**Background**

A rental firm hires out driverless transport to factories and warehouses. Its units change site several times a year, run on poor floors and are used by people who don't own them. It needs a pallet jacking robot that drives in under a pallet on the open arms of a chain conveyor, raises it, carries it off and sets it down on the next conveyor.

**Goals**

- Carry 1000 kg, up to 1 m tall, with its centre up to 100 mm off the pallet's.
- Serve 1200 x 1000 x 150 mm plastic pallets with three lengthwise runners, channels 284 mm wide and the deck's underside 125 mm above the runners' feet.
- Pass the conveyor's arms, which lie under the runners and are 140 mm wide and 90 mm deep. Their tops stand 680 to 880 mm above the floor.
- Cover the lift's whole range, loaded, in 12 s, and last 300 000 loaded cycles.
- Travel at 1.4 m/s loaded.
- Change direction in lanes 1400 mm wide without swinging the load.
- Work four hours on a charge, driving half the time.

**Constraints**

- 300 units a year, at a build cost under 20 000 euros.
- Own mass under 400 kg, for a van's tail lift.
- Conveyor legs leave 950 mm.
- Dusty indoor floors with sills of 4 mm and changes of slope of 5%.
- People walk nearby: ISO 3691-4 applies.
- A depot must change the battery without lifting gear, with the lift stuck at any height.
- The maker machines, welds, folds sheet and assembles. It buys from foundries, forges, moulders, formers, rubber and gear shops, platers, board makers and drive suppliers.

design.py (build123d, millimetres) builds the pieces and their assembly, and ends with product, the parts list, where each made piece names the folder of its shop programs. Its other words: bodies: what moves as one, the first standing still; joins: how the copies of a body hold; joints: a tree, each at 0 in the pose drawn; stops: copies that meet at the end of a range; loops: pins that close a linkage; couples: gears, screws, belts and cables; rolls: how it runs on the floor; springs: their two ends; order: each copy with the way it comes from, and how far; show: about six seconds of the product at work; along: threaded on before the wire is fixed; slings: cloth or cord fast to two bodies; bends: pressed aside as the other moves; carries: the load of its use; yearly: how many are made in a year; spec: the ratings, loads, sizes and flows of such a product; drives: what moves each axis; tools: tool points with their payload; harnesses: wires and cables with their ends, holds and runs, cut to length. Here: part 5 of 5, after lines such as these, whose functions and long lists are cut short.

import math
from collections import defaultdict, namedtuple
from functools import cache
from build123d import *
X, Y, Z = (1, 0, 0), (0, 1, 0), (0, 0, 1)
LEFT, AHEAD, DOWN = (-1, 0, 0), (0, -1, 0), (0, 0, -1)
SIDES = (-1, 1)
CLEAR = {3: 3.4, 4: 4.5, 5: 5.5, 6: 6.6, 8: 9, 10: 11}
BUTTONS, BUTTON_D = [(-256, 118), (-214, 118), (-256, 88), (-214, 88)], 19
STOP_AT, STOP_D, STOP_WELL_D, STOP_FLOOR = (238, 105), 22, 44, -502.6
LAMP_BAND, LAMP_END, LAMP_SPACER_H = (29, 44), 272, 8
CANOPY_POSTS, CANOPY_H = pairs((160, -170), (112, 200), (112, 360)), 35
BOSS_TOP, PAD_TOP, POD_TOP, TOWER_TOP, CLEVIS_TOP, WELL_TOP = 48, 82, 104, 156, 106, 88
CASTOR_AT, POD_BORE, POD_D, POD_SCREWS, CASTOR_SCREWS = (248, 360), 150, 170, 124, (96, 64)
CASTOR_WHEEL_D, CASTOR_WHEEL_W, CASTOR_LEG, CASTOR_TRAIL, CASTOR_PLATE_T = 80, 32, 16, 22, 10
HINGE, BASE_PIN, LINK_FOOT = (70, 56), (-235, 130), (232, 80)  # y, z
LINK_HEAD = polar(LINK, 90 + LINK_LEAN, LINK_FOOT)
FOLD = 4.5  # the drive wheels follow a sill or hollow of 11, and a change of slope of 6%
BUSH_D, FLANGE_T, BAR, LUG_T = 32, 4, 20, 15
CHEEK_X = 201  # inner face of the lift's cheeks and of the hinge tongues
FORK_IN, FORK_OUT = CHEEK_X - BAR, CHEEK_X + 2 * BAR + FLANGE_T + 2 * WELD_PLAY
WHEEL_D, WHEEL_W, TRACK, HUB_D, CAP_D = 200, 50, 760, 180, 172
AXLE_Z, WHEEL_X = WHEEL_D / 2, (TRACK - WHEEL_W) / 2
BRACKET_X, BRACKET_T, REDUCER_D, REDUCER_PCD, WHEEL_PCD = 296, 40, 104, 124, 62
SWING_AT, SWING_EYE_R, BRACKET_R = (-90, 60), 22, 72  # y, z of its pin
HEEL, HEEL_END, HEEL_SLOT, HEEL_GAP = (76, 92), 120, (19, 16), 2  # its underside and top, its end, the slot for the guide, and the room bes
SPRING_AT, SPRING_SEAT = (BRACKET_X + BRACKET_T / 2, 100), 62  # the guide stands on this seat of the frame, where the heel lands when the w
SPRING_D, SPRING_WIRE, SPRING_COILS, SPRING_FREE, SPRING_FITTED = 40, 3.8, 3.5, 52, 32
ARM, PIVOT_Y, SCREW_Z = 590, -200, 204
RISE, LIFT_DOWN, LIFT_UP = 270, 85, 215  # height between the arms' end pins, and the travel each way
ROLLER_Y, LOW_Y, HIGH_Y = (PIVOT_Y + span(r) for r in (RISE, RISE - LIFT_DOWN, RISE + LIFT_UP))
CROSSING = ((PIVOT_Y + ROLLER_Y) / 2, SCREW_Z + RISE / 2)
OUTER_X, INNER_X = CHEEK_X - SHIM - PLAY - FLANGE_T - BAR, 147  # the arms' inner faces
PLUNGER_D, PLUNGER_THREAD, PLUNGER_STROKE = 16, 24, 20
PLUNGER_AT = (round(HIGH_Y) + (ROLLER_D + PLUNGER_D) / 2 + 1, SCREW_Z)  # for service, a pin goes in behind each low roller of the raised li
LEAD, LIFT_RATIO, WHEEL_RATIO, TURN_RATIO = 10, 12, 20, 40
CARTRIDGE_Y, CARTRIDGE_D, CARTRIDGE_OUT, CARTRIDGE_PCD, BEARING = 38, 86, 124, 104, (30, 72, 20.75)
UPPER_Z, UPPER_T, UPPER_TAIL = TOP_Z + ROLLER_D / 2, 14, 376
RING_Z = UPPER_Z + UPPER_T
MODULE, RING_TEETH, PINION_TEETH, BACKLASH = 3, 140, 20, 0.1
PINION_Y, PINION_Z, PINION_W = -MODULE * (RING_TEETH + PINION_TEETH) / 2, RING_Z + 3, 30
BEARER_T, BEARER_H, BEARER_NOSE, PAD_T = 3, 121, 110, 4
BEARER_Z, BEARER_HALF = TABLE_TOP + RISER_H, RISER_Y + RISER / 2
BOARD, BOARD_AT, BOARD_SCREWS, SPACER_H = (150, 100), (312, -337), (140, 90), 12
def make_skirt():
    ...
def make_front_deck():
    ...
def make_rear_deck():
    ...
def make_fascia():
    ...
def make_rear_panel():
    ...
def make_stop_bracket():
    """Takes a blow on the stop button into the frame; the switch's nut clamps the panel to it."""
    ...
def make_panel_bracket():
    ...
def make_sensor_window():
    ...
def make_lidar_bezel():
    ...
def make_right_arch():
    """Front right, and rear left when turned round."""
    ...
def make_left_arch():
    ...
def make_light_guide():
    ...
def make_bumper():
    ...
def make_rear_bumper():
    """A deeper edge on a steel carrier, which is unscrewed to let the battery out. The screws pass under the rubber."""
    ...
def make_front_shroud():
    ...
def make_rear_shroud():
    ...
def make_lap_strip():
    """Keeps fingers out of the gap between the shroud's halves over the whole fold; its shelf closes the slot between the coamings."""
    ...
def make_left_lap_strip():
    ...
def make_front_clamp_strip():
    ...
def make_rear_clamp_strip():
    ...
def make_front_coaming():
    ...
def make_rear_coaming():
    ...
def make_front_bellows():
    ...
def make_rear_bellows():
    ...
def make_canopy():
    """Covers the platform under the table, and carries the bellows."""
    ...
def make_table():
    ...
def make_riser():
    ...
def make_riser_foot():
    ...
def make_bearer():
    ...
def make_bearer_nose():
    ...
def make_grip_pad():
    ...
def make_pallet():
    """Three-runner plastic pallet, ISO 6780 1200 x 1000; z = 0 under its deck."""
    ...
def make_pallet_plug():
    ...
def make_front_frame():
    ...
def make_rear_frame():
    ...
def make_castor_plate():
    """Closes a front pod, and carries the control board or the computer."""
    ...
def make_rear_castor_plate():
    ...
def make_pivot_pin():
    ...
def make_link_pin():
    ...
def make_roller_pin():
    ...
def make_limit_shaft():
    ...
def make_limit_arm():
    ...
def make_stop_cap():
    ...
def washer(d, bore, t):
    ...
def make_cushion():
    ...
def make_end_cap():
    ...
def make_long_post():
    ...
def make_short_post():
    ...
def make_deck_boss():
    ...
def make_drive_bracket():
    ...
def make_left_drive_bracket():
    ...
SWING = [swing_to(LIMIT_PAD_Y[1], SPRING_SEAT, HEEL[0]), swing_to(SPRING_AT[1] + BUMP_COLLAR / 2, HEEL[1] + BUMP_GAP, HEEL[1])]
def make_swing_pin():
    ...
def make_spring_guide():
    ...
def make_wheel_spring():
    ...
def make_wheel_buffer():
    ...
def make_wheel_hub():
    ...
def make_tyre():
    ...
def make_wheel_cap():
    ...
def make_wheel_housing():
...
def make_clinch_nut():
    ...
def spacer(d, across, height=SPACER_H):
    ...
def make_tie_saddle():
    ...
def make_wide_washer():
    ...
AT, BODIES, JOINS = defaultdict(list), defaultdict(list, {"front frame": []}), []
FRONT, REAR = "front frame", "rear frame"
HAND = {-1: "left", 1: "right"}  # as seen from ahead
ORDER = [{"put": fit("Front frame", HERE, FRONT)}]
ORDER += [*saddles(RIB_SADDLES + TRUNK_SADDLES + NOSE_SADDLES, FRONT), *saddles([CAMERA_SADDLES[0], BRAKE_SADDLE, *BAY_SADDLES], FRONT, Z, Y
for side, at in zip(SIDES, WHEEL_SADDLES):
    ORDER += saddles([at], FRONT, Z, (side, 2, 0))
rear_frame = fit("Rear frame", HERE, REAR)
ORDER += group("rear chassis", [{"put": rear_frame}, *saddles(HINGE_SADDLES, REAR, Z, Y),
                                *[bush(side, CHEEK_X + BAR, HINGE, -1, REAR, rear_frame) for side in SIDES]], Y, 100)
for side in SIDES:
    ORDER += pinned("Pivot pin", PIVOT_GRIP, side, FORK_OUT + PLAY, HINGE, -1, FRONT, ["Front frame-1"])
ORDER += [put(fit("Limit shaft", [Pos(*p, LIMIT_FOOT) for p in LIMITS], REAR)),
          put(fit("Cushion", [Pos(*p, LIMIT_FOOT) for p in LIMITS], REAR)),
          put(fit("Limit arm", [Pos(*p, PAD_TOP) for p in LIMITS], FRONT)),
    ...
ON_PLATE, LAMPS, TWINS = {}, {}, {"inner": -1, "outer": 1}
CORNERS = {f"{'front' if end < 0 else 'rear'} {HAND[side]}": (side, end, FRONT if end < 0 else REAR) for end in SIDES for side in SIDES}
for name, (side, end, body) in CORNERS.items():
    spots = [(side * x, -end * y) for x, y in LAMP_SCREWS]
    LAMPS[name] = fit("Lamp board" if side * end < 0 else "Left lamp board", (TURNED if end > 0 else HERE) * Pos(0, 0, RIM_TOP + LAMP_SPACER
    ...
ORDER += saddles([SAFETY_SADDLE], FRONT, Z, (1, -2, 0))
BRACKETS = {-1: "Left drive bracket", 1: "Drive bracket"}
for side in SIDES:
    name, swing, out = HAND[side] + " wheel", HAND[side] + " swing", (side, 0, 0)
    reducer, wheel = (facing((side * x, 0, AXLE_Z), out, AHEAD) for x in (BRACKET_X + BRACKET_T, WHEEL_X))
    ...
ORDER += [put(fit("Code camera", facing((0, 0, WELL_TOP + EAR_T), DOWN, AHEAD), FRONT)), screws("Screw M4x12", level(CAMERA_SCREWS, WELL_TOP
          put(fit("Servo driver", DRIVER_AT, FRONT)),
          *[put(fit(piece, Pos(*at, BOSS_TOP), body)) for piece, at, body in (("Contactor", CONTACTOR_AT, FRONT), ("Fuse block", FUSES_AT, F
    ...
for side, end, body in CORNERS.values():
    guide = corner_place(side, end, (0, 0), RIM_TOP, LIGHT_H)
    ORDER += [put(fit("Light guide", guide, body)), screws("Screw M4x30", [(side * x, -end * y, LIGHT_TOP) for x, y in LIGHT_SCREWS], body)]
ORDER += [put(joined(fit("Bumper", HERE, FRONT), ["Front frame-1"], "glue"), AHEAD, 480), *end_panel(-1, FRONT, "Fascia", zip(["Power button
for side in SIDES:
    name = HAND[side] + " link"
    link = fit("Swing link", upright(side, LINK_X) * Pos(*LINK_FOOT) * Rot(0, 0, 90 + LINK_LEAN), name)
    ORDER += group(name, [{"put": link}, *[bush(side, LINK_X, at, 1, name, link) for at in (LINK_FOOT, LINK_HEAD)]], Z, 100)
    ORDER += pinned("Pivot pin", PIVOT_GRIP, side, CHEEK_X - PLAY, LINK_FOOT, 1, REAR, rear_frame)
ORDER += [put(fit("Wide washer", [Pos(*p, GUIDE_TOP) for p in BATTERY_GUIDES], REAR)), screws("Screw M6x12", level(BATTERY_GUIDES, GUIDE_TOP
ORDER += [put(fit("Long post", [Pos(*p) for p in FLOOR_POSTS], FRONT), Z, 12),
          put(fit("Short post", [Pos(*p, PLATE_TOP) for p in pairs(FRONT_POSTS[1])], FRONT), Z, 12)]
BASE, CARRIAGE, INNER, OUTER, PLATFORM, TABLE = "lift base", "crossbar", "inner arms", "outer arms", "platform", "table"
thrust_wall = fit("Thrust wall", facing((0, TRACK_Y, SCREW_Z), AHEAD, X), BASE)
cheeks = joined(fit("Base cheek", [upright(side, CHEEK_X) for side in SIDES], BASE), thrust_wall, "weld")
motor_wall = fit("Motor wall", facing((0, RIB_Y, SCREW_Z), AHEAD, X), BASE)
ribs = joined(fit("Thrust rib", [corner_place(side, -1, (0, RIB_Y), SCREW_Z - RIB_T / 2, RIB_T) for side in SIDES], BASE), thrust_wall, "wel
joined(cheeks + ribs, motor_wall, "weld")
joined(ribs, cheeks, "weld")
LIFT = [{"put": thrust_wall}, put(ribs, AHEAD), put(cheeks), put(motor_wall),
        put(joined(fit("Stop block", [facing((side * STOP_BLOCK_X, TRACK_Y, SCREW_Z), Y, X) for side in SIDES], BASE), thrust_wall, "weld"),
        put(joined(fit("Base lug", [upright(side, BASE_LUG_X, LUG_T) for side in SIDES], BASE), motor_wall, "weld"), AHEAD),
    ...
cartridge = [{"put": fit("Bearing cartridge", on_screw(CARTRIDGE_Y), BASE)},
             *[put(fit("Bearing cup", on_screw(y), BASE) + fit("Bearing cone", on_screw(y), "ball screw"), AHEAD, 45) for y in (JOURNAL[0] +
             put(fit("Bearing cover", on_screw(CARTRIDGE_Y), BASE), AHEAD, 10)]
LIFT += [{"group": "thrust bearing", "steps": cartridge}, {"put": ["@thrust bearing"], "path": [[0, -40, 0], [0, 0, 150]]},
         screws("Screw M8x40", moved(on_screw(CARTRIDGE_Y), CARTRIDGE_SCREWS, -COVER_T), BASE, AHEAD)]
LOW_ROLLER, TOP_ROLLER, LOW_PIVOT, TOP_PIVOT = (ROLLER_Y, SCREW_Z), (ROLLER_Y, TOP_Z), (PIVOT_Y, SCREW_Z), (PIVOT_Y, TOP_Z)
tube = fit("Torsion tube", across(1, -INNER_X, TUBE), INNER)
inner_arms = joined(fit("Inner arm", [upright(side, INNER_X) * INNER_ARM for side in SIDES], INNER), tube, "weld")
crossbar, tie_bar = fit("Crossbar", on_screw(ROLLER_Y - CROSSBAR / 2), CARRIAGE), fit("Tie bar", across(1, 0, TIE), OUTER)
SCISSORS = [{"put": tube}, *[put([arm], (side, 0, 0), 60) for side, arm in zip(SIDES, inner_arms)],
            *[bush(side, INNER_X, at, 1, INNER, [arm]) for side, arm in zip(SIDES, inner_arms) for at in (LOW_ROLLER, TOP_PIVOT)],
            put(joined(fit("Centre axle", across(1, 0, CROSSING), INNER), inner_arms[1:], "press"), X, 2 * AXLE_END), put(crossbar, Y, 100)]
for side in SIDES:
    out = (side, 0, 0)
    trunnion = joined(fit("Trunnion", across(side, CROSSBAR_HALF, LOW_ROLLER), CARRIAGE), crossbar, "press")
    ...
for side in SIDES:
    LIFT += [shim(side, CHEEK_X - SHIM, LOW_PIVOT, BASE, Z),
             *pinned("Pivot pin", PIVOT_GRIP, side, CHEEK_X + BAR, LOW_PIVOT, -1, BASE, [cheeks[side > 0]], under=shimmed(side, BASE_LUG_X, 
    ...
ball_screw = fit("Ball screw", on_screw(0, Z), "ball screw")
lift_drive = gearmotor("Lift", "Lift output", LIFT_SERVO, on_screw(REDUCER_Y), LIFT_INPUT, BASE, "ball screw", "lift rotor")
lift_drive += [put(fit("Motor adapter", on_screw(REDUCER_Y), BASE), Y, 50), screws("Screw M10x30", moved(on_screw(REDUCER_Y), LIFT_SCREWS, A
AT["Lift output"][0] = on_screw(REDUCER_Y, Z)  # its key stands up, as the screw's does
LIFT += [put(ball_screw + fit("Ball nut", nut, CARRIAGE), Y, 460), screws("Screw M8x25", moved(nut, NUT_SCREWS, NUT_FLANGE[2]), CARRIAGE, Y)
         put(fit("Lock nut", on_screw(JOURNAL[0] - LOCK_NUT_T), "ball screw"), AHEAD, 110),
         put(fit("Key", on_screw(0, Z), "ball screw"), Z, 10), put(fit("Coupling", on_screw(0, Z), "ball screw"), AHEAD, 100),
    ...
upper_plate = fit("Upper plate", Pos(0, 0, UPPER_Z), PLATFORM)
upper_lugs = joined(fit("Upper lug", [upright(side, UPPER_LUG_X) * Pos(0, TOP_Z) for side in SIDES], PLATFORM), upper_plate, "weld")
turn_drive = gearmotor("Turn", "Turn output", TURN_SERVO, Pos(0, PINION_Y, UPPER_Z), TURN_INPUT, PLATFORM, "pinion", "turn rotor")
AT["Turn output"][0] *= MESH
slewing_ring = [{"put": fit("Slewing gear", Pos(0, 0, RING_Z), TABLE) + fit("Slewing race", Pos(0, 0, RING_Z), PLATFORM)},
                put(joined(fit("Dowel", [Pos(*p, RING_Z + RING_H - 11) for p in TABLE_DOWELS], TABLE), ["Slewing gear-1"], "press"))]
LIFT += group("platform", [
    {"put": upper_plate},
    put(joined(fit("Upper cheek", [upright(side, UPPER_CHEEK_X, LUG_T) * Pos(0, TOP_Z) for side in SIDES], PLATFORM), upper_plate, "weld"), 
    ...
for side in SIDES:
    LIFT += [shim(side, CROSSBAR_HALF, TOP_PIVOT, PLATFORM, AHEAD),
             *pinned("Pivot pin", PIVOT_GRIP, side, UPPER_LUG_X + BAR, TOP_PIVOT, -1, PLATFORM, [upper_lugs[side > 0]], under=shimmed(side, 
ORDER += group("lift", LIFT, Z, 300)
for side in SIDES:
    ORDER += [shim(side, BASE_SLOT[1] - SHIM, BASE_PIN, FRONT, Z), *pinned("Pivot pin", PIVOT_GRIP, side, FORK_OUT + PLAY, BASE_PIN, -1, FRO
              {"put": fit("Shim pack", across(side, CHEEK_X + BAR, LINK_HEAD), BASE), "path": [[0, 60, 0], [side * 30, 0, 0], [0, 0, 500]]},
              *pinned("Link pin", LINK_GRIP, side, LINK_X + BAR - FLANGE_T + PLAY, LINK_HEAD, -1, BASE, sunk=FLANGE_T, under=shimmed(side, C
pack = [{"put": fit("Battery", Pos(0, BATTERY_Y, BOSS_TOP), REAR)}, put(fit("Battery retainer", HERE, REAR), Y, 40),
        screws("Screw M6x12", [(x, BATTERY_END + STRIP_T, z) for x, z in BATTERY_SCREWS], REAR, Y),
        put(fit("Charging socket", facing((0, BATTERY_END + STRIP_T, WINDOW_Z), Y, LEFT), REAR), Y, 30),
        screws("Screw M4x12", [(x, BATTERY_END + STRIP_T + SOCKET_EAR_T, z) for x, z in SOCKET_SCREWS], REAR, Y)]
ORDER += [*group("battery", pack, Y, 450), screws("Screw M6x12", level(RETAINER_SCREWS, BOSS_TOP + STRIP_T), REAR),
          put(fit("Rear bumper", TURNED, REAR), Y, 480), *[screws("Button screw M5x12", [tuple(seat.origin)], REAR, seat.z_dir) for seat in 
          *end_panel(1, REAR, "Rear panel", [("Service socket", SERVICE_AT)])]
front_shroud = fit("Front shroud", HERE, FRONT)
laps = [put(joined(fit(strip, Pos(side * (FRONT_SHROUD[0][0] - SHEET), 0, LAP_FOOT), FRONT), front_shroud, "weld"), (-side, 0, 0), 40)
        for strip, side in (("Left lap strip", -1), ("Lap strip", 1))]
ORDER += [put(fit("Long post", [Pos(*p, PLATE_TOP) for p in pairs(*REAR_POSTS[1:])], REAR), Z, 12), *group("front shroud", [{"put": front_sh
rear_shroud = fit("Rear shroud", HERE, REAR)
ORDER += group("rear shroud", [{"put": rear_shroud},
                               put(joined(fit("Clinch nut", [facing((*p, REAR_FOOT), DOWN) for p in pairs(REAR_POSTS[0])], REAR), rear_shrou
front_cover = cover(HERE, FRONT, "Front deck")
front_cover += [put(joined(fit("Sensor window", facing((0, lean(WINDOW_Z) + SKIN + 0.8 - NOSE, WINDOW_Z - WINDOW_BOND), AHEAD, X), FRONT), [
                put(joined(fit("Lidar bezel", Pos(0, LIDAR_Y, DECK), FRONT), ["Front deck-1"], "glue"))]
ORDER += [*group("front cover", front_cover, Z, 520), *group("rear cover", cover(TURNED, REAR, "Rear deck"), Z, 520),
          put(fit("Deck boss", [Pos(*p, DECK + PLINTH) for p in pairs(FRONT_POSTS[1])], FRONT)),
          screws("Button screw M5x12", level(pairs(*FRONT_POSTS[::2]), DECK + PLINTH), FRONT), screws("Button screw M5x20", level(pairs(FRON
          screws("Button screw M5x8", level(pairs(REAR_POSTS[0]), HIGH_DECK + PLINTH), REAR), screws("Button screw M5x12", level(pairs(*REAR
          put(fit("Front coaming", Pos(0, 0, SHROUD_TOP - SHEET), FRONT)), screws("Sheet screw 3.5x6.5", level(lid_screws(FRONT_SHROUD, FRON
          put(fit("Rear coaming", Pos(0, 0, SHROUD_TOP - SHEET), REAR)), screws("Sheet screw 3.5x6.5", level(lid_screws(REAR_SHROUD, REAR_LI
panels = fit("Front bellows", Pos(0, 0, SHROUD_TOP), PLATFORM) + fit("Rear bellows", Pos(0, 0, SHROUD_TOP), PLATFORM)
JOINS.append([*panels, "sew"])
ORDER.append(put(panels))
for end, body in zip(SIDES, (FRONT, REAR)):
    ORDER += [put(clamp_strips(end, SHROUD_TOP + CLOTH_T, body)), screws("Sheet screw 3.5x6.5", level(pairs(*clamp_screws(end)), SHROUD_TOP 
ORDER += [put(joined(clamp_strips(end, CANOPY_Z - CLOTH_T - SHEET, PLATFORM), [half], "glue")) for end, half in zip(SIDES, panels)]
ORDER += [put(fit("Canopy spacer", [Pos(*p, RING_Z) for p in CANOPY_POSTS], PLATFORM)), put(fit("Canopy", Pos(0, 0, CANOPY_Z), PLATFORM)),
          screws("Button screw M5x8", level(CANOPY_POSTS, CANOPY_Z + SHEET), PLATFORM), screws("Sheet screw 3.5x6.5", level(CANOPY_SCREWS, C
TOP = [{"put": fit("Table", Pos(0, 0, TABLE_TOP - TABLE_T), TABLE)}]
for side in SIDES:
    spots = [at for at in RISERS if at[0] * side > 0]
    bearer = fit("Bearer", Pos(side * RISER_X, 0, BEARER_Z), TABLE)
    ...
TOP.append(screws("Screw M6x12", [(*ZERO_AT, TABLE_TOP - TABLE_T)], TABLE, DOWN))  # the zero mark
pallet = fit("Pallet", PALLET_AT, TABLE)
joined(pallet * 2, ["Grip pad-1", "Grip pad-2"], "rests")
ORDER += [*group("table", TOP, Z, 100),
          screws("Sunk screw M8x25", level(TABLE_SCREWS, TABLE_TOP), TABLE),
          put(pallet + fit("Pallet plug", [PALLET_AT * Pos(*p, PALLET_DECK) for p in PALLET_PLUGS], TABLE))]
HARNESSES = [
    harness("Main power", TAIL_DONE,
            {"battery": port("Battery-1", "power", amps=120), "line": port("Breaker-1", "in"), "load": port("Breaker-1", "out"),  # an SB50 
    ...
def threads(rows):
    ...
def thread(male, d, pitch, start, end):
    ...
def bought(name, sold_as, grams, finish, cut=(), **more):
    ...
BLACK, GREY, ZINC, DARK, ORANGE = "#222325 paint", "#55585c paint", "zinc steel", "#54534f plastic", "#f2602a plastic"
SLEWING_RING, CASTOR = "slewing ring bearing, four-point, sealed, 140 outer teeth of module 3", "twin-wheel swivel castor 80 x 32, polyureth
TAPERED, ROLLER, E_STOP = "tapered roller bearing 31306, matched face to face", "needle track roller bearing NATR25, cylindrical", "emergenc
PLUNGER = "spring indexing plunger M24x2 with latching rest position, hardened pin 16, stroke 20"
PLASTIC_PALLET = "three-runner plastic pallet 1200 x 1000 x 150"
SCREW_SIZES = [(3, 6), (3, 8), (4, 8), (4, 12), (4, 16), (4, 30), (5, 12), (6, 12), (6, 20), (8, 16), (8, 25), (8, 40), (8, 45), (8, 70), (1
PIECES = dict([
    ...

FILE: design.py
    bought("Shim pack", "pack of shim washers DIN 988 25 x 35, made up to suit", 7, "steel"),
    bought("Plunger body", PLUNGER, 110, "blackened steel", thread(True, PLUNGER_THREAD, 2, 1, BAR)), bought("Plunger pin", PLUNGER, 85, "steel"),
    bought("Buffer", "rubber buffer 25 x 18 with M8 stud", 20, "black rubber", thread(True, 8, 1.25, 0, -10), material="rubber"),
    bought("Slewing race", SLEWING_RING, 7000, "steel"), bought("Slewing gear", SLEWING_RING, 9500, "blackened steel", threads(RING_GEAR_HOLES)),
    bought("Castor top", CASTOR, 600, ZINC), bought("Castor fork", CASTOR, 700, ZINC), bought("Castor wheels", CASTOR, 540, "#c87a28 plastic"),
    bought("Battery", "LiFePO4 battery pack 16S 51.2 V 48 Ah 100 A with BMS protection, thermistor, wake line, and a switched charge port with a 30 A fuse", 24000, "#2f4f7f paint", threads(BATTERY_HOLES)),
    bought("Breaker", "DC circuit breaker and isolator switch 58 V 80 A, sealed, with lockable handle", 180, "black plastic"),
    bought("Contactor", "DC contactor 100 A with precharge resistor and mirror contact, coil 24 V 4 W", 220, "black plastic"),
    bought("Fuse block", "fuse block 58 V with split and negative buses, fuses 3 x 40 A, 20 A and 5 A", 200, "black plastic"),

    bought("Safety controller", "programmable safety controller 24 V 3 W, PL e, with two encoder inputs for safe speed and direction, field select outputs, test pulses and contactor monitoring", 200, "#e8c820 plastic"),
    bought("Converter", "DC-DC converter 48 V to 24 V 150 W", 260, "aluminium"),
    bought("Servo driver", "servo driver 48 V 40 A, 100 A peak, CANopen, with safe torque off, encoder output and brake output", 350, "#30343a paint"),
    bought("Computer", "navigation computer 24 V 15 W with three PoE ports, 2.4 and 5 GHz radio and aerials", 480, "aluminium"),
    bought("Code camera", "code reading camera with ring light, PoE 24 V 4 W", 220, "black plastic"),
    bought("Lidar", "2D safety lidar 270 degrees with four switched protective fields and two OSSD outputs, PoE 24 V 3 W", 180, "#2a2a2c plastic", threads(LIDAR_HOLES)),
    bought("Obstacle camera", "depth camera USB 5 V 2 W", 75, "black plastic", threads(EYE_HOLES)),
    bought("Speaker", "speaker with voice module 24 V 3 W", 90, "black plastic"), bought("Charging socket", "docking charge socket 58 V 30 A", 200, "black plastic"),
    bought("Proximity switch", "inductive proximity switch M12 PNP 24 V, flush, range 4 mm", 25, "steel", thread(True, 12, 1, 0.5, SWITCH_L - 2)),
    bought("Bumper", "self-adhesive rubber safety edge switch 24 x 10, two NC channels, 24 V", 350, "#4b4b49 rubber", material="rubber"),
    bought("Rear bumper", "rubber safety edge switch 24 x 30 with 16 of overtravel, on a curved and flanged steel carrier, two NC channels, 24 V", 1100, "#4b4b49 rubber"),
    bought("Stop switch", E_STOP, 25, "#e8c820 plastic", thread(True, STOP_D, 1, 0, -28)), bought("Stop button", E_STOP, 10, "#d8303c plastic"),
    bought("Stop nut", "panel nut M22x1", 3, "black plastic", thread(False, STOP_D, 1, 0, 4)),
    bought("Push button", "push button switch 19 mm 24 V 1 A", 18, "steel", thread(True, BUTTON_D, 1, 0, -24)),
    bought("Power button", "latching push button switch 19 mm 24 V 1 A with blue ring light", 20, "#2f7fff plastic", thread(True, BUTTON_D, 1, 0, -24)),
    bought("Service socket", "round panel socket 19 mm, CAN service port and fused 24 V 3 A rescue inlet", 15, "steel", thread(True, BUTTON_D, 1, 0, -24)),
    bought("Button nut", "panel nut M19x1", 3, "steel", thread(False, BUTTON_D, 1, 0, 3)),
    bought("Spacer", "hexagon spacer M3 x 12, male and female", 2, "brass", thread(True, 3, 0.5, 0, -6) + thread(False, 3, 0.5, SPACER_H, SPACER_H - 9)),
    bought("Lamp spacer", "hexagon spacer M3 x 8, male and female", 2, "brass", thread(True, 3, 0.5, 0, -6) + thread(False, 3, 0.5, LAMP_SPACER_H, 3)),
    bought("Panel washer", "nylon washer 5.5 x 18 x 1.5", 0.4, "#55585c plastic", material="PA6"),
    bought("Cap spacer", "hexagon spacer M5 x 12, male and female", 5, ZINC, thread(True, 5, 0.8, 0, -6) + thread(False, 5, 0.8, SPACER_H, SPACER_H - 9)),
    bought("Canopy spacer", "hexagon spacer M5 x 35, male and female", 13, ZINC, thread(True, 5, 0.8, 0, -6) + thread(False, 5, 0.8, CANOPY_H, CANOPY_H - 9)),
    *[bought(f"{end} bellows", "lift table bellows of coated fabric, sewn into one sleeve, with inside flanges and two stretch gussets", 350, "#1c1c1e rubber", material="fabric")
      for end in ("Front", "Rear")],
    bought("Housing seal", "self-adhesive EPDM foam sealing strip 9 x 3", 2, "black rubber", material="foam"),
    bought("Tie saddle", "screw-on cable tie mount 22 x 16", 2, "white plastic", material="PA6"), bought("Wide washer", "wide washer 6.6 x 30 x 2", 10, ZINC),
    bought("Pallet", PLASTIC_PALLET, 14000, "#3a54a8 plastic", material="HDPE", prop=True), bought("Pallet plug", PLASTIC_PALLET, 6, "#707078 plastic", prop=True),
    *[(f"Screw M{d}x{length}", {"bought": f"ISO4762 M{d}x{length}"}) for d, length in SCREW_SIZES],
    *[(name, {"bought": standard}) for name, standard in (
        ("Button screw M5x8", "ISO7380 M5x8"), ("Button screw M5x10", "ISO7380 M5x10"), ("Button screw M5x12", "ISO7380 M5x12"), ("Button screw M5x20", "ISO7380 M5x20"),
        ("Button screw M6x25", "ISO7380 M6x25"), ("Sunk screw M8x20", "ISO10642 M8x20"), ("Sunk screw M8x25", "ISO10642 M8x25"),
        ("Sheet screw 3.5x6.5", "TAPPING 3.5x6.5"), ("Switch nut", "ISO4035 M12x1"), ("Dowel", "ISO2338 8x20"), ("Clinch nut", "CLINCH M5"), ("Set screw", "ISO4026 M6x12"))]])


def hinge(name, on, at, axis, moves=None, **more):
    return {"name": name, "type": "hinge", "on": on, "moves": moves or name, "at": list(at), "axis": list(axis), **more}


JOINTS = [hinge("fold", FRONT, (0, *HINGE), X, REAR, range=[-FOLD, FOLD]),
          hinge(BASE, FRONT, (0, *BASE_PIN), X),
          {"name": "lift", "type": "slide", "on": BASE, "moves": PLATFORM, "at": [0, 0, UPPER_Z], "axis": list(Z), "range": [-LIFT_DOWN, LIFT_UP]},
          {"name": CARRIAGE, "type": "slide", "on": BASE, "moves": CARRIAGE, "at": [0, *LOW_ROLLER], "axis": list(Y), "range": [HIGH_Y - ROLLER_Y, LOW_Y - ROLLER_Y]},
          hinge(OUTER, BASE, (0, *LOW_PIVOT), X), hinge(INNER, OUTER, (0, *CROSSING), X),
          hinge("ball screw", BASE, (0, CARTRIDGE_Y, SCREW_Z), Y), hinge("lift rotor", BASE, (0, PIVOT_Y, SCREW_Z), Y),
          hinge("turntable", PLATFORM, (0, 0, RING_Z), Z, TABLE), hinge("pinion", PLATFORM, (0, PINION_Y, UPPER_Z), Z),
          hinge("turn rotor", PLATFORM, tuple(AT["Turn rotor"][0].position), Y)]
LOOPS = [{"between": [INNER, CARRIAGE], "at": [0, *LOW_ROLLER], "axis": list(X)}, {"between": [INNER, PLATFORM], "at": [0, *TOP_PIVOT], "axis": list(X)}]
COUPLES = [{"follows": "ball screw", "drive": CARRIAGE, "ratio": -360 / LEAD, "between": ["Ball screw-1", "Ball nut-1"], "unit": True},
           {"follows": "lift rotor", "drive": "ball screw", "ratio": LIFT_RATIO, "between": ["Lift sun-1", "Lift output-1"], "unit": True},
           {"follows": "pinion", "drive": "turntable", "ratio": -RING_TEETH / PINION_TEETH, "between": ["Pinion-1", "Slewing gear-1"]},
           {"follows": "turn rotor", "drive": "pinion", "ratio": TURN_RATIO, "between": ["Turn sun-1", "Turn output-1"], "unit": True}]
# Lift: 7.2 Nm x 12 x 0.94 on a lead of 10 at 0.9 pulls 45.9 kN; less 5% in bushes and bearings, that lifts 14.4 kN at the lowest point, against 11.7 kN.
# The screw carries 35 kN at the lowest point and 18 kN as a cubic mean: 770 000 loaded strokes up and down. The last 20 mm each way are run at a third of the speed.
# The lift's peak is the driver's current limit. The stroke takes 8 s at full speed and slows toward the top; the speed given is a mean with start and stop
# Turntable: 1.27 Nm x 280 x 0.85 gives 300 Nm. Wheels: 3.2 Nm x 20 x 0.94 gives 60 Nm, and 1.57 m/s at 3000 rpm.
DRIVES = [{"joint": "lift", "by": ["Lift motor-1", "Lift rotor-1"], "rated": 14300, "peak": 18000, "speed": 30, "brake": True},
          {"joint": "turntable", "by": ["Turn motor-1", "Turn rotor-1"], "rated": 200, "peak": 500, "speed": 45, "brake": True}]
WHEELS, SPRINGS = [], []
for n, side in enumerate(SIDES, 1):
    name, swing, link = (f"{HAND[side]} {body}" for body in ("wheel", "swing", "link"))
    JOINTS += [hinge(swing, FRONT, (side * BRACKET_X, *SWING_AT), X, range=SWING),
               hinge(name, swing, (side * TRACK / 2, 0, AXLE_Z), X), hinge(name + " rotor", swing, (side * CHEEK_X, 0, AXLE_Z), X),
               hinge(link, REAR, (side * FORK_OUT, *LINK_FOOT), X),
               hinge(f"low {HAND[side]} roller", CARRIAGE, (side * OUTER_X, *LOW_ROLLER), X), hinge(f"top {HAND[side]} roller", OUTER, (side * INNER_X, *TOP_ROLLER), X)]
    JOINTS.append({"name": HAND[side] + " lock", "type": "slide", "on": BASE, "moves": HAND[side] + " lock", "at": [side * CHEEK_X, *PLUNGER_AT], "axis": [-side, 0, 0],
                   "range": [0, PLUNGER_STROKE], "after": {"lift": LIFT_UP}, "holds_by": [f"Plunger pin-{n}", f"Plunger body-{n}"]})
    LOOPS.append({"between": [link, BASE], "at": [side * FORK_OUT, *LINK_HEAD], "axis": list(X)})
    COUPLES.append({"follows": name + " rotor", "drive": name, "ratio": WHEEL_RATIO, "between": [f"Wheel sun-{n}", f"Wheel flange-{n}"], "unit": True})
    COUPLES.append({"follows": f"low {HAND[side]} roller", "drive": CARRIAGE, "between": [*BODIES[f"low {HAND[side]} roller"], f"Roller track-{n}"], "friction": True})
    DRIVES.append({"joint": name, "by": [f"Wheel motor-{n}", f"Wheel rotor-{n}"], "rated": 60, "peak": 120, "speed": 900, "brake": True})
    WHEELS.append([name, f"Tyre-{n}"])
    at = (side * SPRING_AT[0], SPRING_AT[1])
    SPRINGS.append({"copy": f"Wheel spring-{n}", "from": [FRONT, [*at, HEEL[1] + SPRING_FITTED]], "to": [swing, [*at, HEEL[1]]]})
for name, (side, end, body) in CORNERS.items():
    x, y = side * CASTOR_AT[0], end * CASTOR_AT[1]
    JOINTS.append(hinge(name + " swivel", body, (x, y, POD_TOP), Z, name + " fork"))
    for twin, way in TWINS.items():
        wheel = f"{name} {twin} castor"
        JOINTS.append(hinge(wheel, name + " fork", (x + (CASTOR_HALF - CASTOR_WHEEL_W / 2) * way * side, y + CASTOR_TRAIL, CASTOR_WHEEL_D / 2), X))
        WHEELS.append([wheel, *BODIES[wheel]])
STOPS = [{"joint": "fold", "at": FOLD, "between": ["Limit shaft-1", "Limit arm-1"]}, {"joint": "fold", "at": -FOLD, "between": ["Stop cap-1", "Limit arm-1"]},
         *[{"joint": HAND[side] + " lock", "at": at, "between": [f"Plunger pin-{n}", f"Plunger body-{n}"]} for n, side in enumerate(SIDES, 1) for at in (0, PLUNGER_STROKE)],
         *[{"joint": HAND[side] + " swing", "at": at, "between": [BRACKETS[side] + "-1", stop]}
           for n, side in enumerate(SIDES, 1) for at, stop in zip(SWING, ("Front frame-1", f"Spring guide-{n}"))]]

if __name__ == "__main__":
    assembly = Compound(children=[
        *[place * make_front_frame() for place in AT["Front frame"]],  # Front frame
        *[place * make_rear_frame() for place in AT["Rear frame"]],  # Rear frame
        *[place * make_stop_cap() for place in AT["Stop cap"]],  # Stop cap
        *[place * make_limit_arm() for place in AT["Limit arm"]],  # Limit arm
        *[place * make_cushion() for place in AT["Cushion"]],  # Cushion
        *[place * make_limit_shaft() for place in AT["Limit shaft"]],  # Limit shaft
        *[place * make_end_cap() for place in AT["End cap"]],  # End cap
        *[place * make_castor_plate() for place in AT["Castor plate"]],  # Castor plate
        *[place * make_rear_castor_plate() for place in AT["Rear castor plate"]],  # Rear castor plate
        *[place * make_drive_bracket() for place in AT["Drive bracket"]],  # Drive bracket
        *[place * make_left_drive_bracket() for place in AT["Left drive bracket"]],  # Left drive bracket
        *[place * make_swing_pin() for place in AT["Swing pin"]],  # Swing pin
        *[place * make_spring_guide() for place in AT["Spring guide"]],  # Spring guide
        *[place * make_wheel_spring() for place in AT["Wheel spring"]],  # Wheel spring
        *[place * make_wheel_buffer() for place in AT["Wheel buffer"]],  # Wheel buffer
        *[place * make_wheel_hub() for place in AT["Wheel hub"]],  # Wheel hub
        *[place * make_tyre() for place in AT["Tyre"]],  # Tyre
        *[place * make_wheel_cap() for place in AT["Wheel cap"]],  # Wheel cap
        *[place * make_swing_link() for place in AT["Swing link"]],  # Swing link
        *[place * make_pivot_pin() for place in AT["Pivot pin"]],  # Pivot pin
        *[place * make_link_pin() for place in AT["Link pin"]],  # Link pin
        *[place * make_base_cheek() for place in AT["Base cheek"]],  # Base cheek
        *[place * make_thrust_wall() for place in AT["Thrust wall"]],  # Thrust wall
        *[place * make_motor_wall() for place in AT["Motor wall"]],  # Motor wall
        *[place * make_thrust_rib() for place in AT["Thrust rib"]],  # Thrust rib
        *[place * make_base_lug() for place in AT["Base lug"]],  # Base lug
        *[place * make_roller_track() for place in AT["Roller track"]],  # Roller track
        *[place * make_stop_block() for place in AT["Stop block"]],  # Stop block
        *[place * make_motor_adapter() for place in AT["Motor adapter"]],  # Motor adapter
        *[place * make_roller_keeper() for place in AT["Roller keeper"]],  # Roller keeper
        *[place * make_bearing_cartridge() for place in AT["Bearing cartridge"]],  # Bearing cartridge
        *[place * make_bearing_cover() for place in AT["Bearing cover"]],  # Bearing cover
        *[place * make_crossbar() for place in AT["Crossbar"]],  # Crossbar
        *[place * make_trunnion() for place in AT["Trunnion"]],  # Trunnion
        *[place * make_inner_arm() for place in AT["Inner arm"]],  # Inner arm
        *[place * make_outer_arm() for place in AT["Outer arm"]],  # Outer arm
        *[place * make_centre_axle() for place in AT["Centre axle"]],  # Centre axle
        *[place * make_tie_bar() for place in AT["Tie bar"]],  # Tie bar
        *[place * make_upper_plate() for place in AT["Upper plate"]],  # Upper plate
        *[place * make_upper_cheek() for place in AT["Upper cheek"]],  # Upper cheek
        *[place * make_upper_lug() for place in AT["Upper lug"]],  # Upper lug
        *[place * make_pinion() for place in AT["Pinion"]],  # Pinion
        *[place * make_canopy() for place in AT["Canopy"]],  # Canopy
        *[place * make_well_cover() for place in AT["Well cover"]],  # Well cover
        *[place * make_coupling_guard() for place in AT["Coupling guard"]],  # Coupling guard
        *[place * make_cable_post() for place in AT["Cable post"]],  # Cable post
        *[place * make_cable_hanger() for place in AT["Cable hanger"]],  # Cable hanger
        *[place * make_sensor_bracket() for place in AT["Sensor bracket"]],  # Sensor bracket
        *[place * make_battery_retainer() for place in AT["Battery retainer"]],  # Battery retainer
        *[place * make_table() for place in AT["Table"]],  # Table
        *[place * make_riser() for place in AT["Riser"]],  # Riser
        *[place * make_riser_foot() for place in AT["Riser foot"]],  # Riser foot
        *[place * make_bearer() for place in AT["Bearer"]],  # Bearer
        *[place * make_bearer_nose() for place in AT["Bearer nose"]],  # Bearer nose
        *[place * make_grip_pad() for place in AT["Grip pad"]],  # Grip pad
        *[place * make_long_post() for place in AT["Long post"]],  # Long post
        *[place * make_short_post() for place in AT["Short post"]],  # Short post
        *[place * make_deck_boss() for place in AT["Deck boss"]],  # Deck boss
        *[place * make_front_shroud() for place in AT["Front shroud"]],  # Front shroud
        *[place * make_rear_shroud() for place in AT["Rear shroud"]],  # Rear shroud
        *[place * make_front_coaming() for place in AT["Front coaming"]],  # Front coaming
        *[place * make_rear_coaming() for place in AT["Rear coaming"]],  # Rear coaming
        *[place * make_lap_strip() for place in AT["Lap strip"]],  # Lap strip
        *[place * make_left_lap_strip() for place in AT["Left lap strip"]],  # Left lap strip
        *[place * make_front_clamp_strip() for place in AT["Front clamp strip"]],  # Front clamp strip
        *[place * make_rear_clamp_strip() for place in AT["Rear clamp strip"]],  # Rear clamp strip
        *[place * make_wheel_housing() for place in AT["Wheel housing"]],  # Wheel housing
        *[place * make_torsion_tube() for place in AT["Torsion tube"]],  # Torsion tube
        *[place * make_roller_pin() for place in AT["Roller pin"]],  # Roller pin
        *[place * make_skirt() for place in AT["Skirt"]],  # Skirt
        *[place * make_front_deck() for place in AT["Front deck"]],  # Front deck
        *[place * make_rear_deck() for place in AT["Rear deck"]],  # Rear deck
        *[place * make_fascia() for place in AT["Fascia"]],  # Fascia
        *[place * make_rear_panel() for place in AT["Rear panel"]],  # Rear panel
        *[place * make_left_arch() for place in AT["Left arch"]],  # Left arch
        *[place * make_right_arch() for place in AT["Right arch"]],  # Right arch

        *[place * make_lidar_bezel() for place in AT["Lidar bezel"]],  # Lidar bezel
        *[place * make_sensor_window() for place in AT["Sensor window"]],  # Sensor window
        *[place * make_light_guide() for place in AT["Light guide"]],  # Light guide
        *[place * make_control_board() for place in AT["Control board"]],  # Control board
        *[place * make_lamp_board() for place in AT["Lamp board"]],  # Lamp board
        *[place * make_left_lamp_board() for place in AT["Left lamp board"]],  # Left lamp board
        *[place * make_stop_bracket() for place in AT["Stop bracket"]],  # Stop bracket
        *[place * make_panel_bracket() for place in AT["Panel bracket"]],  # Panel bracket
        *[place * make_wheel_motor() for place in AT["Wheel motor"]],  # Wheel motor
        *[place * make_wheel_rotor() for place in AT["Wheel rotor"]],  # Wheel rotor
        *[place * make_wheel_reducer() for place in AT["Wheel reducer"]],  # Wheel reducer
        *[place * make_wheel_flange() for place in AT["Wheel flange"]],  # Wheel flange
        *[place * make_wheel_sun() for place in AT["Wheel sun"]],  # Wheel sun
        *[place * make_lift_motor() for place in AT["Lift motor"]],  # Lift motor
        *[place * make_lift_rotor() for place in AT["Lift rotor"]],  # Lift rotor
        *[place * make_lift_reducer() for place in AT["Lift reducer"]],  # Lift reducer
        *[place * make_lift_output() for place in AT["Lift output"]],  # Lift output
        *[place * make_lift_sun() for place in AT["Lift sun"]],  # Lift sun
        *[place * make_turn_motor() for place in AT["Turn motor"]],  # Turn motor
        *[place * make_turn_rotor() for place in AT["Turn rotor"]],  # Turn rotor
        *[place * make_turn_reducer() for place in AT["Turn reducer"]],  # Turn reducer
        *[place * make_turn_output() for place in AT["Turn output"]],  # Turn output
        *[place * make_turn_sun() for place in AT["Turn sun"]],  # Turn sun
        *[place * make_ball_screw() for place in AT["Ball screw"]],  # Ball screw
        *[place * make_ball_nut() for place in AT["Ball nut"]],  # Ball nut
        *[place * make_key() for place in AT["Key"]],  # Key
        *[place * make_coupling() for place in AT["Coupling"]],  # Coupling
        *[place * make_lock_nut() for place in AT["Lock nut"]],  # Lock nut
        *[place * make_bearing_cone() for place in AT["Bearing cone"]],  # Bearing cone
        *[place * make_bearing_cup() for place in AT["Bearing cup"]],  # Bearing cup
        *[place * make_track_roller() for place in AT["Track roller"]],  # Track roller
        *[place * make_roller_race() for place in AT["Roller race"]],  # Roller race
        *[place * make_bush() for place in AT["Bush"]],  # Bush
        *[place * make_circlip() for place in AT["Circlip"]],  # Circlip
        *[place * make_buffer() for place in AT["Buffer"]],  # Buffer
        *[place * make_shim_pack() for place in AT["Shim pack"]],  # Shim pack
        *[place * make_plunger_body() for place in AT["Plunger body"]],  # Plunger body
        *[place * make_plunger_pin() for place in AT["Plunger pin"]],  # Plunger pin
        *[place * make_slewing_race() for place in AT["Slewing race"]],  # Slewing race
        *[place * make_slewing_gear() for place in AT["Slewing gear"]],  # Slewing gear
        *[place * make_castor_top() for place in AT["Castor top"]],  # Castor top
        *[place * make_castor_fork() for place in AT["Castor fork"]],  # Castor fork
        *[place * make_castor_wheels() for place in AT["Castor wheels"]],  # Castor wheels
        *[place * make_battery() for place in AT["Battery"]],  # Battery
        *[place * make_breaker() for place in AT["Breaker"]],  # Breaker
        *[place * make_contactor() for place in AT["Contactor"]],  # Contactor
        *[place * make_fuse_block() for place in AT["Fuse block"]],  # Fuse block
        *[place * make_safety_controller() for place in AT["Safety controller"]],  # Safety controller
        *[place * make_converter() for place in AT["Converter"]],  # Converter
        *[place * make_servo_driver() for place in AT["Servo driver"]],  # Servo driver
        *[place * make_computer() for place in AT["Computer"]],  # Computer
        *[place * make_code_camera() for place in AT["Code camera"]],  # Code camera
        *[place * make_lidar() for place in AT["Lidar"]],  # Lidar
        *[place * make_obstacle_camera() for place in AT["Obstacle camera"]],  # Obstacle camera
        *[place * make_speaker() for place in AT["Speaker"]],  # Speaker
        *[place * make_charging_socket() for place in AT["Charging socket"]],  # Charging socket
        *[place * make_proximity_switch() for place in AT["Proximity switch"]],  # Proximity switch
        *[place * make_bumper() for place in AT["Bumper"]],  # Bumper
        *[place * make_rear_bumper() for place in AT["Rear bumper"]],  # Rear bumper
        *[place * make_stop_switch() for place in AT["Stop switch"]],  # Stop switch
        *[place * make_stop_button() for place in AT["Stop button"]],  # Stop button
        *[place * thin_nut(STOP_D, 27, 4) for place in AT["Stop nut"]],  # Stop nut
        *[place * push_button("Push button") for place in AT["Push button"]],  # Push button
        *[place * push_button("Power button") for place in AT["Power button"]],  # Power button
        *[place * make_service_socket() for place in AT["Service socket"]],  # Service socket
        *[place * thin_nut(BUTTON_D, 22, 3) for place in AT["Button nut"]],  # Button nut
        *[place * spacer(3, 5.5) for place in AT["Spacer"]],  # Spacer
        *[place * spacer(3, 5.5, LAMP_SPACER_H) for place in AT["Lamp spacer"]],  # Lamp spacer
        *[place * washer(18, CLEAR[5], 1.5) for place in AT["Panel washer"]],  # Panel washer
        *[place * spacer(5, 8) for place in AT["Cap spacer"]],  # Cap spacer
        *[place * spacer(5, 8, CANOPY_H) for place in AT["Canopy spacer"]],  # Canopy spacer
        *[place * make_front_bellows() for place in AT["Front bellows"]],  # Front bellows
        *[place * make_rear_bellows() for place in AT["Rear bellows"]],  # Rear bellows
        *[place * make_housing_seal() for place in AT["Housing seal"]],  # Housing seal
        *[place * make_tie_saddle() for place in AT["Tie saddle"]],  # Tie saddle
        *[place * make_wide_washer() for place in AT["Wide washer"]],  # Wide washer
        *[place * make_pallet() for place in AT["Pallet"]],  # Pallet
        *[place * make_pallet_plug() for place in AT["Pallet plug"]],  # Pallet plug
        *[place * cap_screw(3, 6) for place in AT["Screw M3x6"]],  # Screw M3x6
        *[place * cap_screw(3, 8) for place in AT["Screw M3x8"]],  # Screw M3x8
        *[place * cap_screw(4, 8) for place in AT["Screw M4x8"]],  # Screw M4x8
        *[place * cap_screw(4, 12) for place in AT["Screw M4x12"]],  # Screw M4x12
        *[place * cap_screw(4, 16) for place in AT["Screw M4x16"]],  # Screw M4x16
        *[place * cap_screw(4, 30) for place in AT["Screw M4x30"]],  # Screw M4x30
        *[place * cap_screw(5, 12) for place in AT["Screw M5x12"]],  # Screw M5x12
        *[place * cap_screw(6, 12) for place in AT["Screw M6x12"]],  # Screw M6x12
        *[place * cap_screw(6, 20) for place in AT["Screw M6x20"]],  # Screw M6x20
        *[place * cap_screw(8, 16) for place in AT["Screw M8x16"]],  # Screw M8x16
        *[place * cap_screw(8, 25) for place in AT["Screw M8x25"]],  # Screw M8x25
        *[place * cap_screw(8, 40) for place in AT["Screw M8x40"]],  # Screw M8x40
        *[place * cap_screw(8, 45) for place in AT["Screw M8x45"]],  # Screw M8x45
        *[place * cap_screw(8, 70) for place in AT["Screw M8x70"]],  # Screw M8x70
        *[place * cap_screw(10, 30) for place in AT["Screw M10x30"]],  # Screw M10x30
        *[place * button_screw(5, 8) for place in AT["Button screw M5x8"]],  # Button screw M5x8
        *[place * button_screw(5, 10) for place in AT["Button screw M5x10"]],  # Button screw M5x10
        *[place * button_screw(5, 12) for place in AT["Button screw M5x12"]],  # Button screw M5x12
        *[place * button_screw(5, 20) for place in AT["Button screw M5x20"]],  # Button screw M5x20
        *[place * button_screw(6, 25) for place in AT["Button screw M6x25"]],  # Button screw M6x25
        *[place * sunk_screw(8, 20) for place in AT["Sunk screw M8x20"]],  # Sunk screw M8x20
        *[place * sunk_screw(8, 25) for place in AT["Sunk screw M8x25"]],  # Sunk screw M8x25
        *[place * make_sheet_screw() for place in AT["Sheet screw 3.5x6.5"]],  # Sheet screw 3.5x6.5
        *[place * thin_nut(12, 18, 6) for place in AT["Switch nut"]],  # Switch nut
        *[place * make_dowel() for place in AT["Dowel"]],  # Dowel
        *[place * make_clinch_nut() for place in AT["Clinch nut"]],  # Clinch nut
        *[place * make_set_screw() for place in AT["Set screw"]],  # Set screw
    ])

product = {
    "name": "Pallet jacking robot",
    "yearly": 300,
    "pieces": PIECES,
    "bodies": dict(BODIES),
    "joins": JOINS,
    "joints": JOINTS,
    "stops": STOPS,
    "springs": SPRINGS,
    "bends": [[f"Wheel buffer-{n}", BRACKETS[side] + "-1"] for n, side in enumerate(SIDES, 1)],
    "slings": [["Front bellows-1", PLATFORM, FRONT], ["Rear bellows-1", PLATFORM, REAR]],
    "loops": LOOPS,
    "couples": COUPLES,
    "drives": DRIVES,
    "tools": [{"on": "Table-1", "at": [0, 0, BEARER_Z + BEARER_H + PAD_T], "payload_kg": 1000}],
    "rolls": {"along": list(AHEAD), "wheels": WHEELS},
    "harnesses": HARNESSES,
    "order": ORDER,
    "carries": [{"on": ["Grip pad-1", "Grip pad-2"], "newtons": 9810}],
    "show": [{"move": {"lift": -LIFT_DOWN}, "seconds": 1}, {"move": {"roll": 500}, "seconds": 1.5}, {"move": {"lift": LIFT_UP}, "seconds": 1.5},
             {"move": {"turntable": 180}, "seconds": 2}, {"move": {"lift": 0, "roll": 0}, "seconds": 1.5}],
    "spec": {"grams": 300000 + PIECES["Pallet"]["grams"], "volts": 51.2},
}
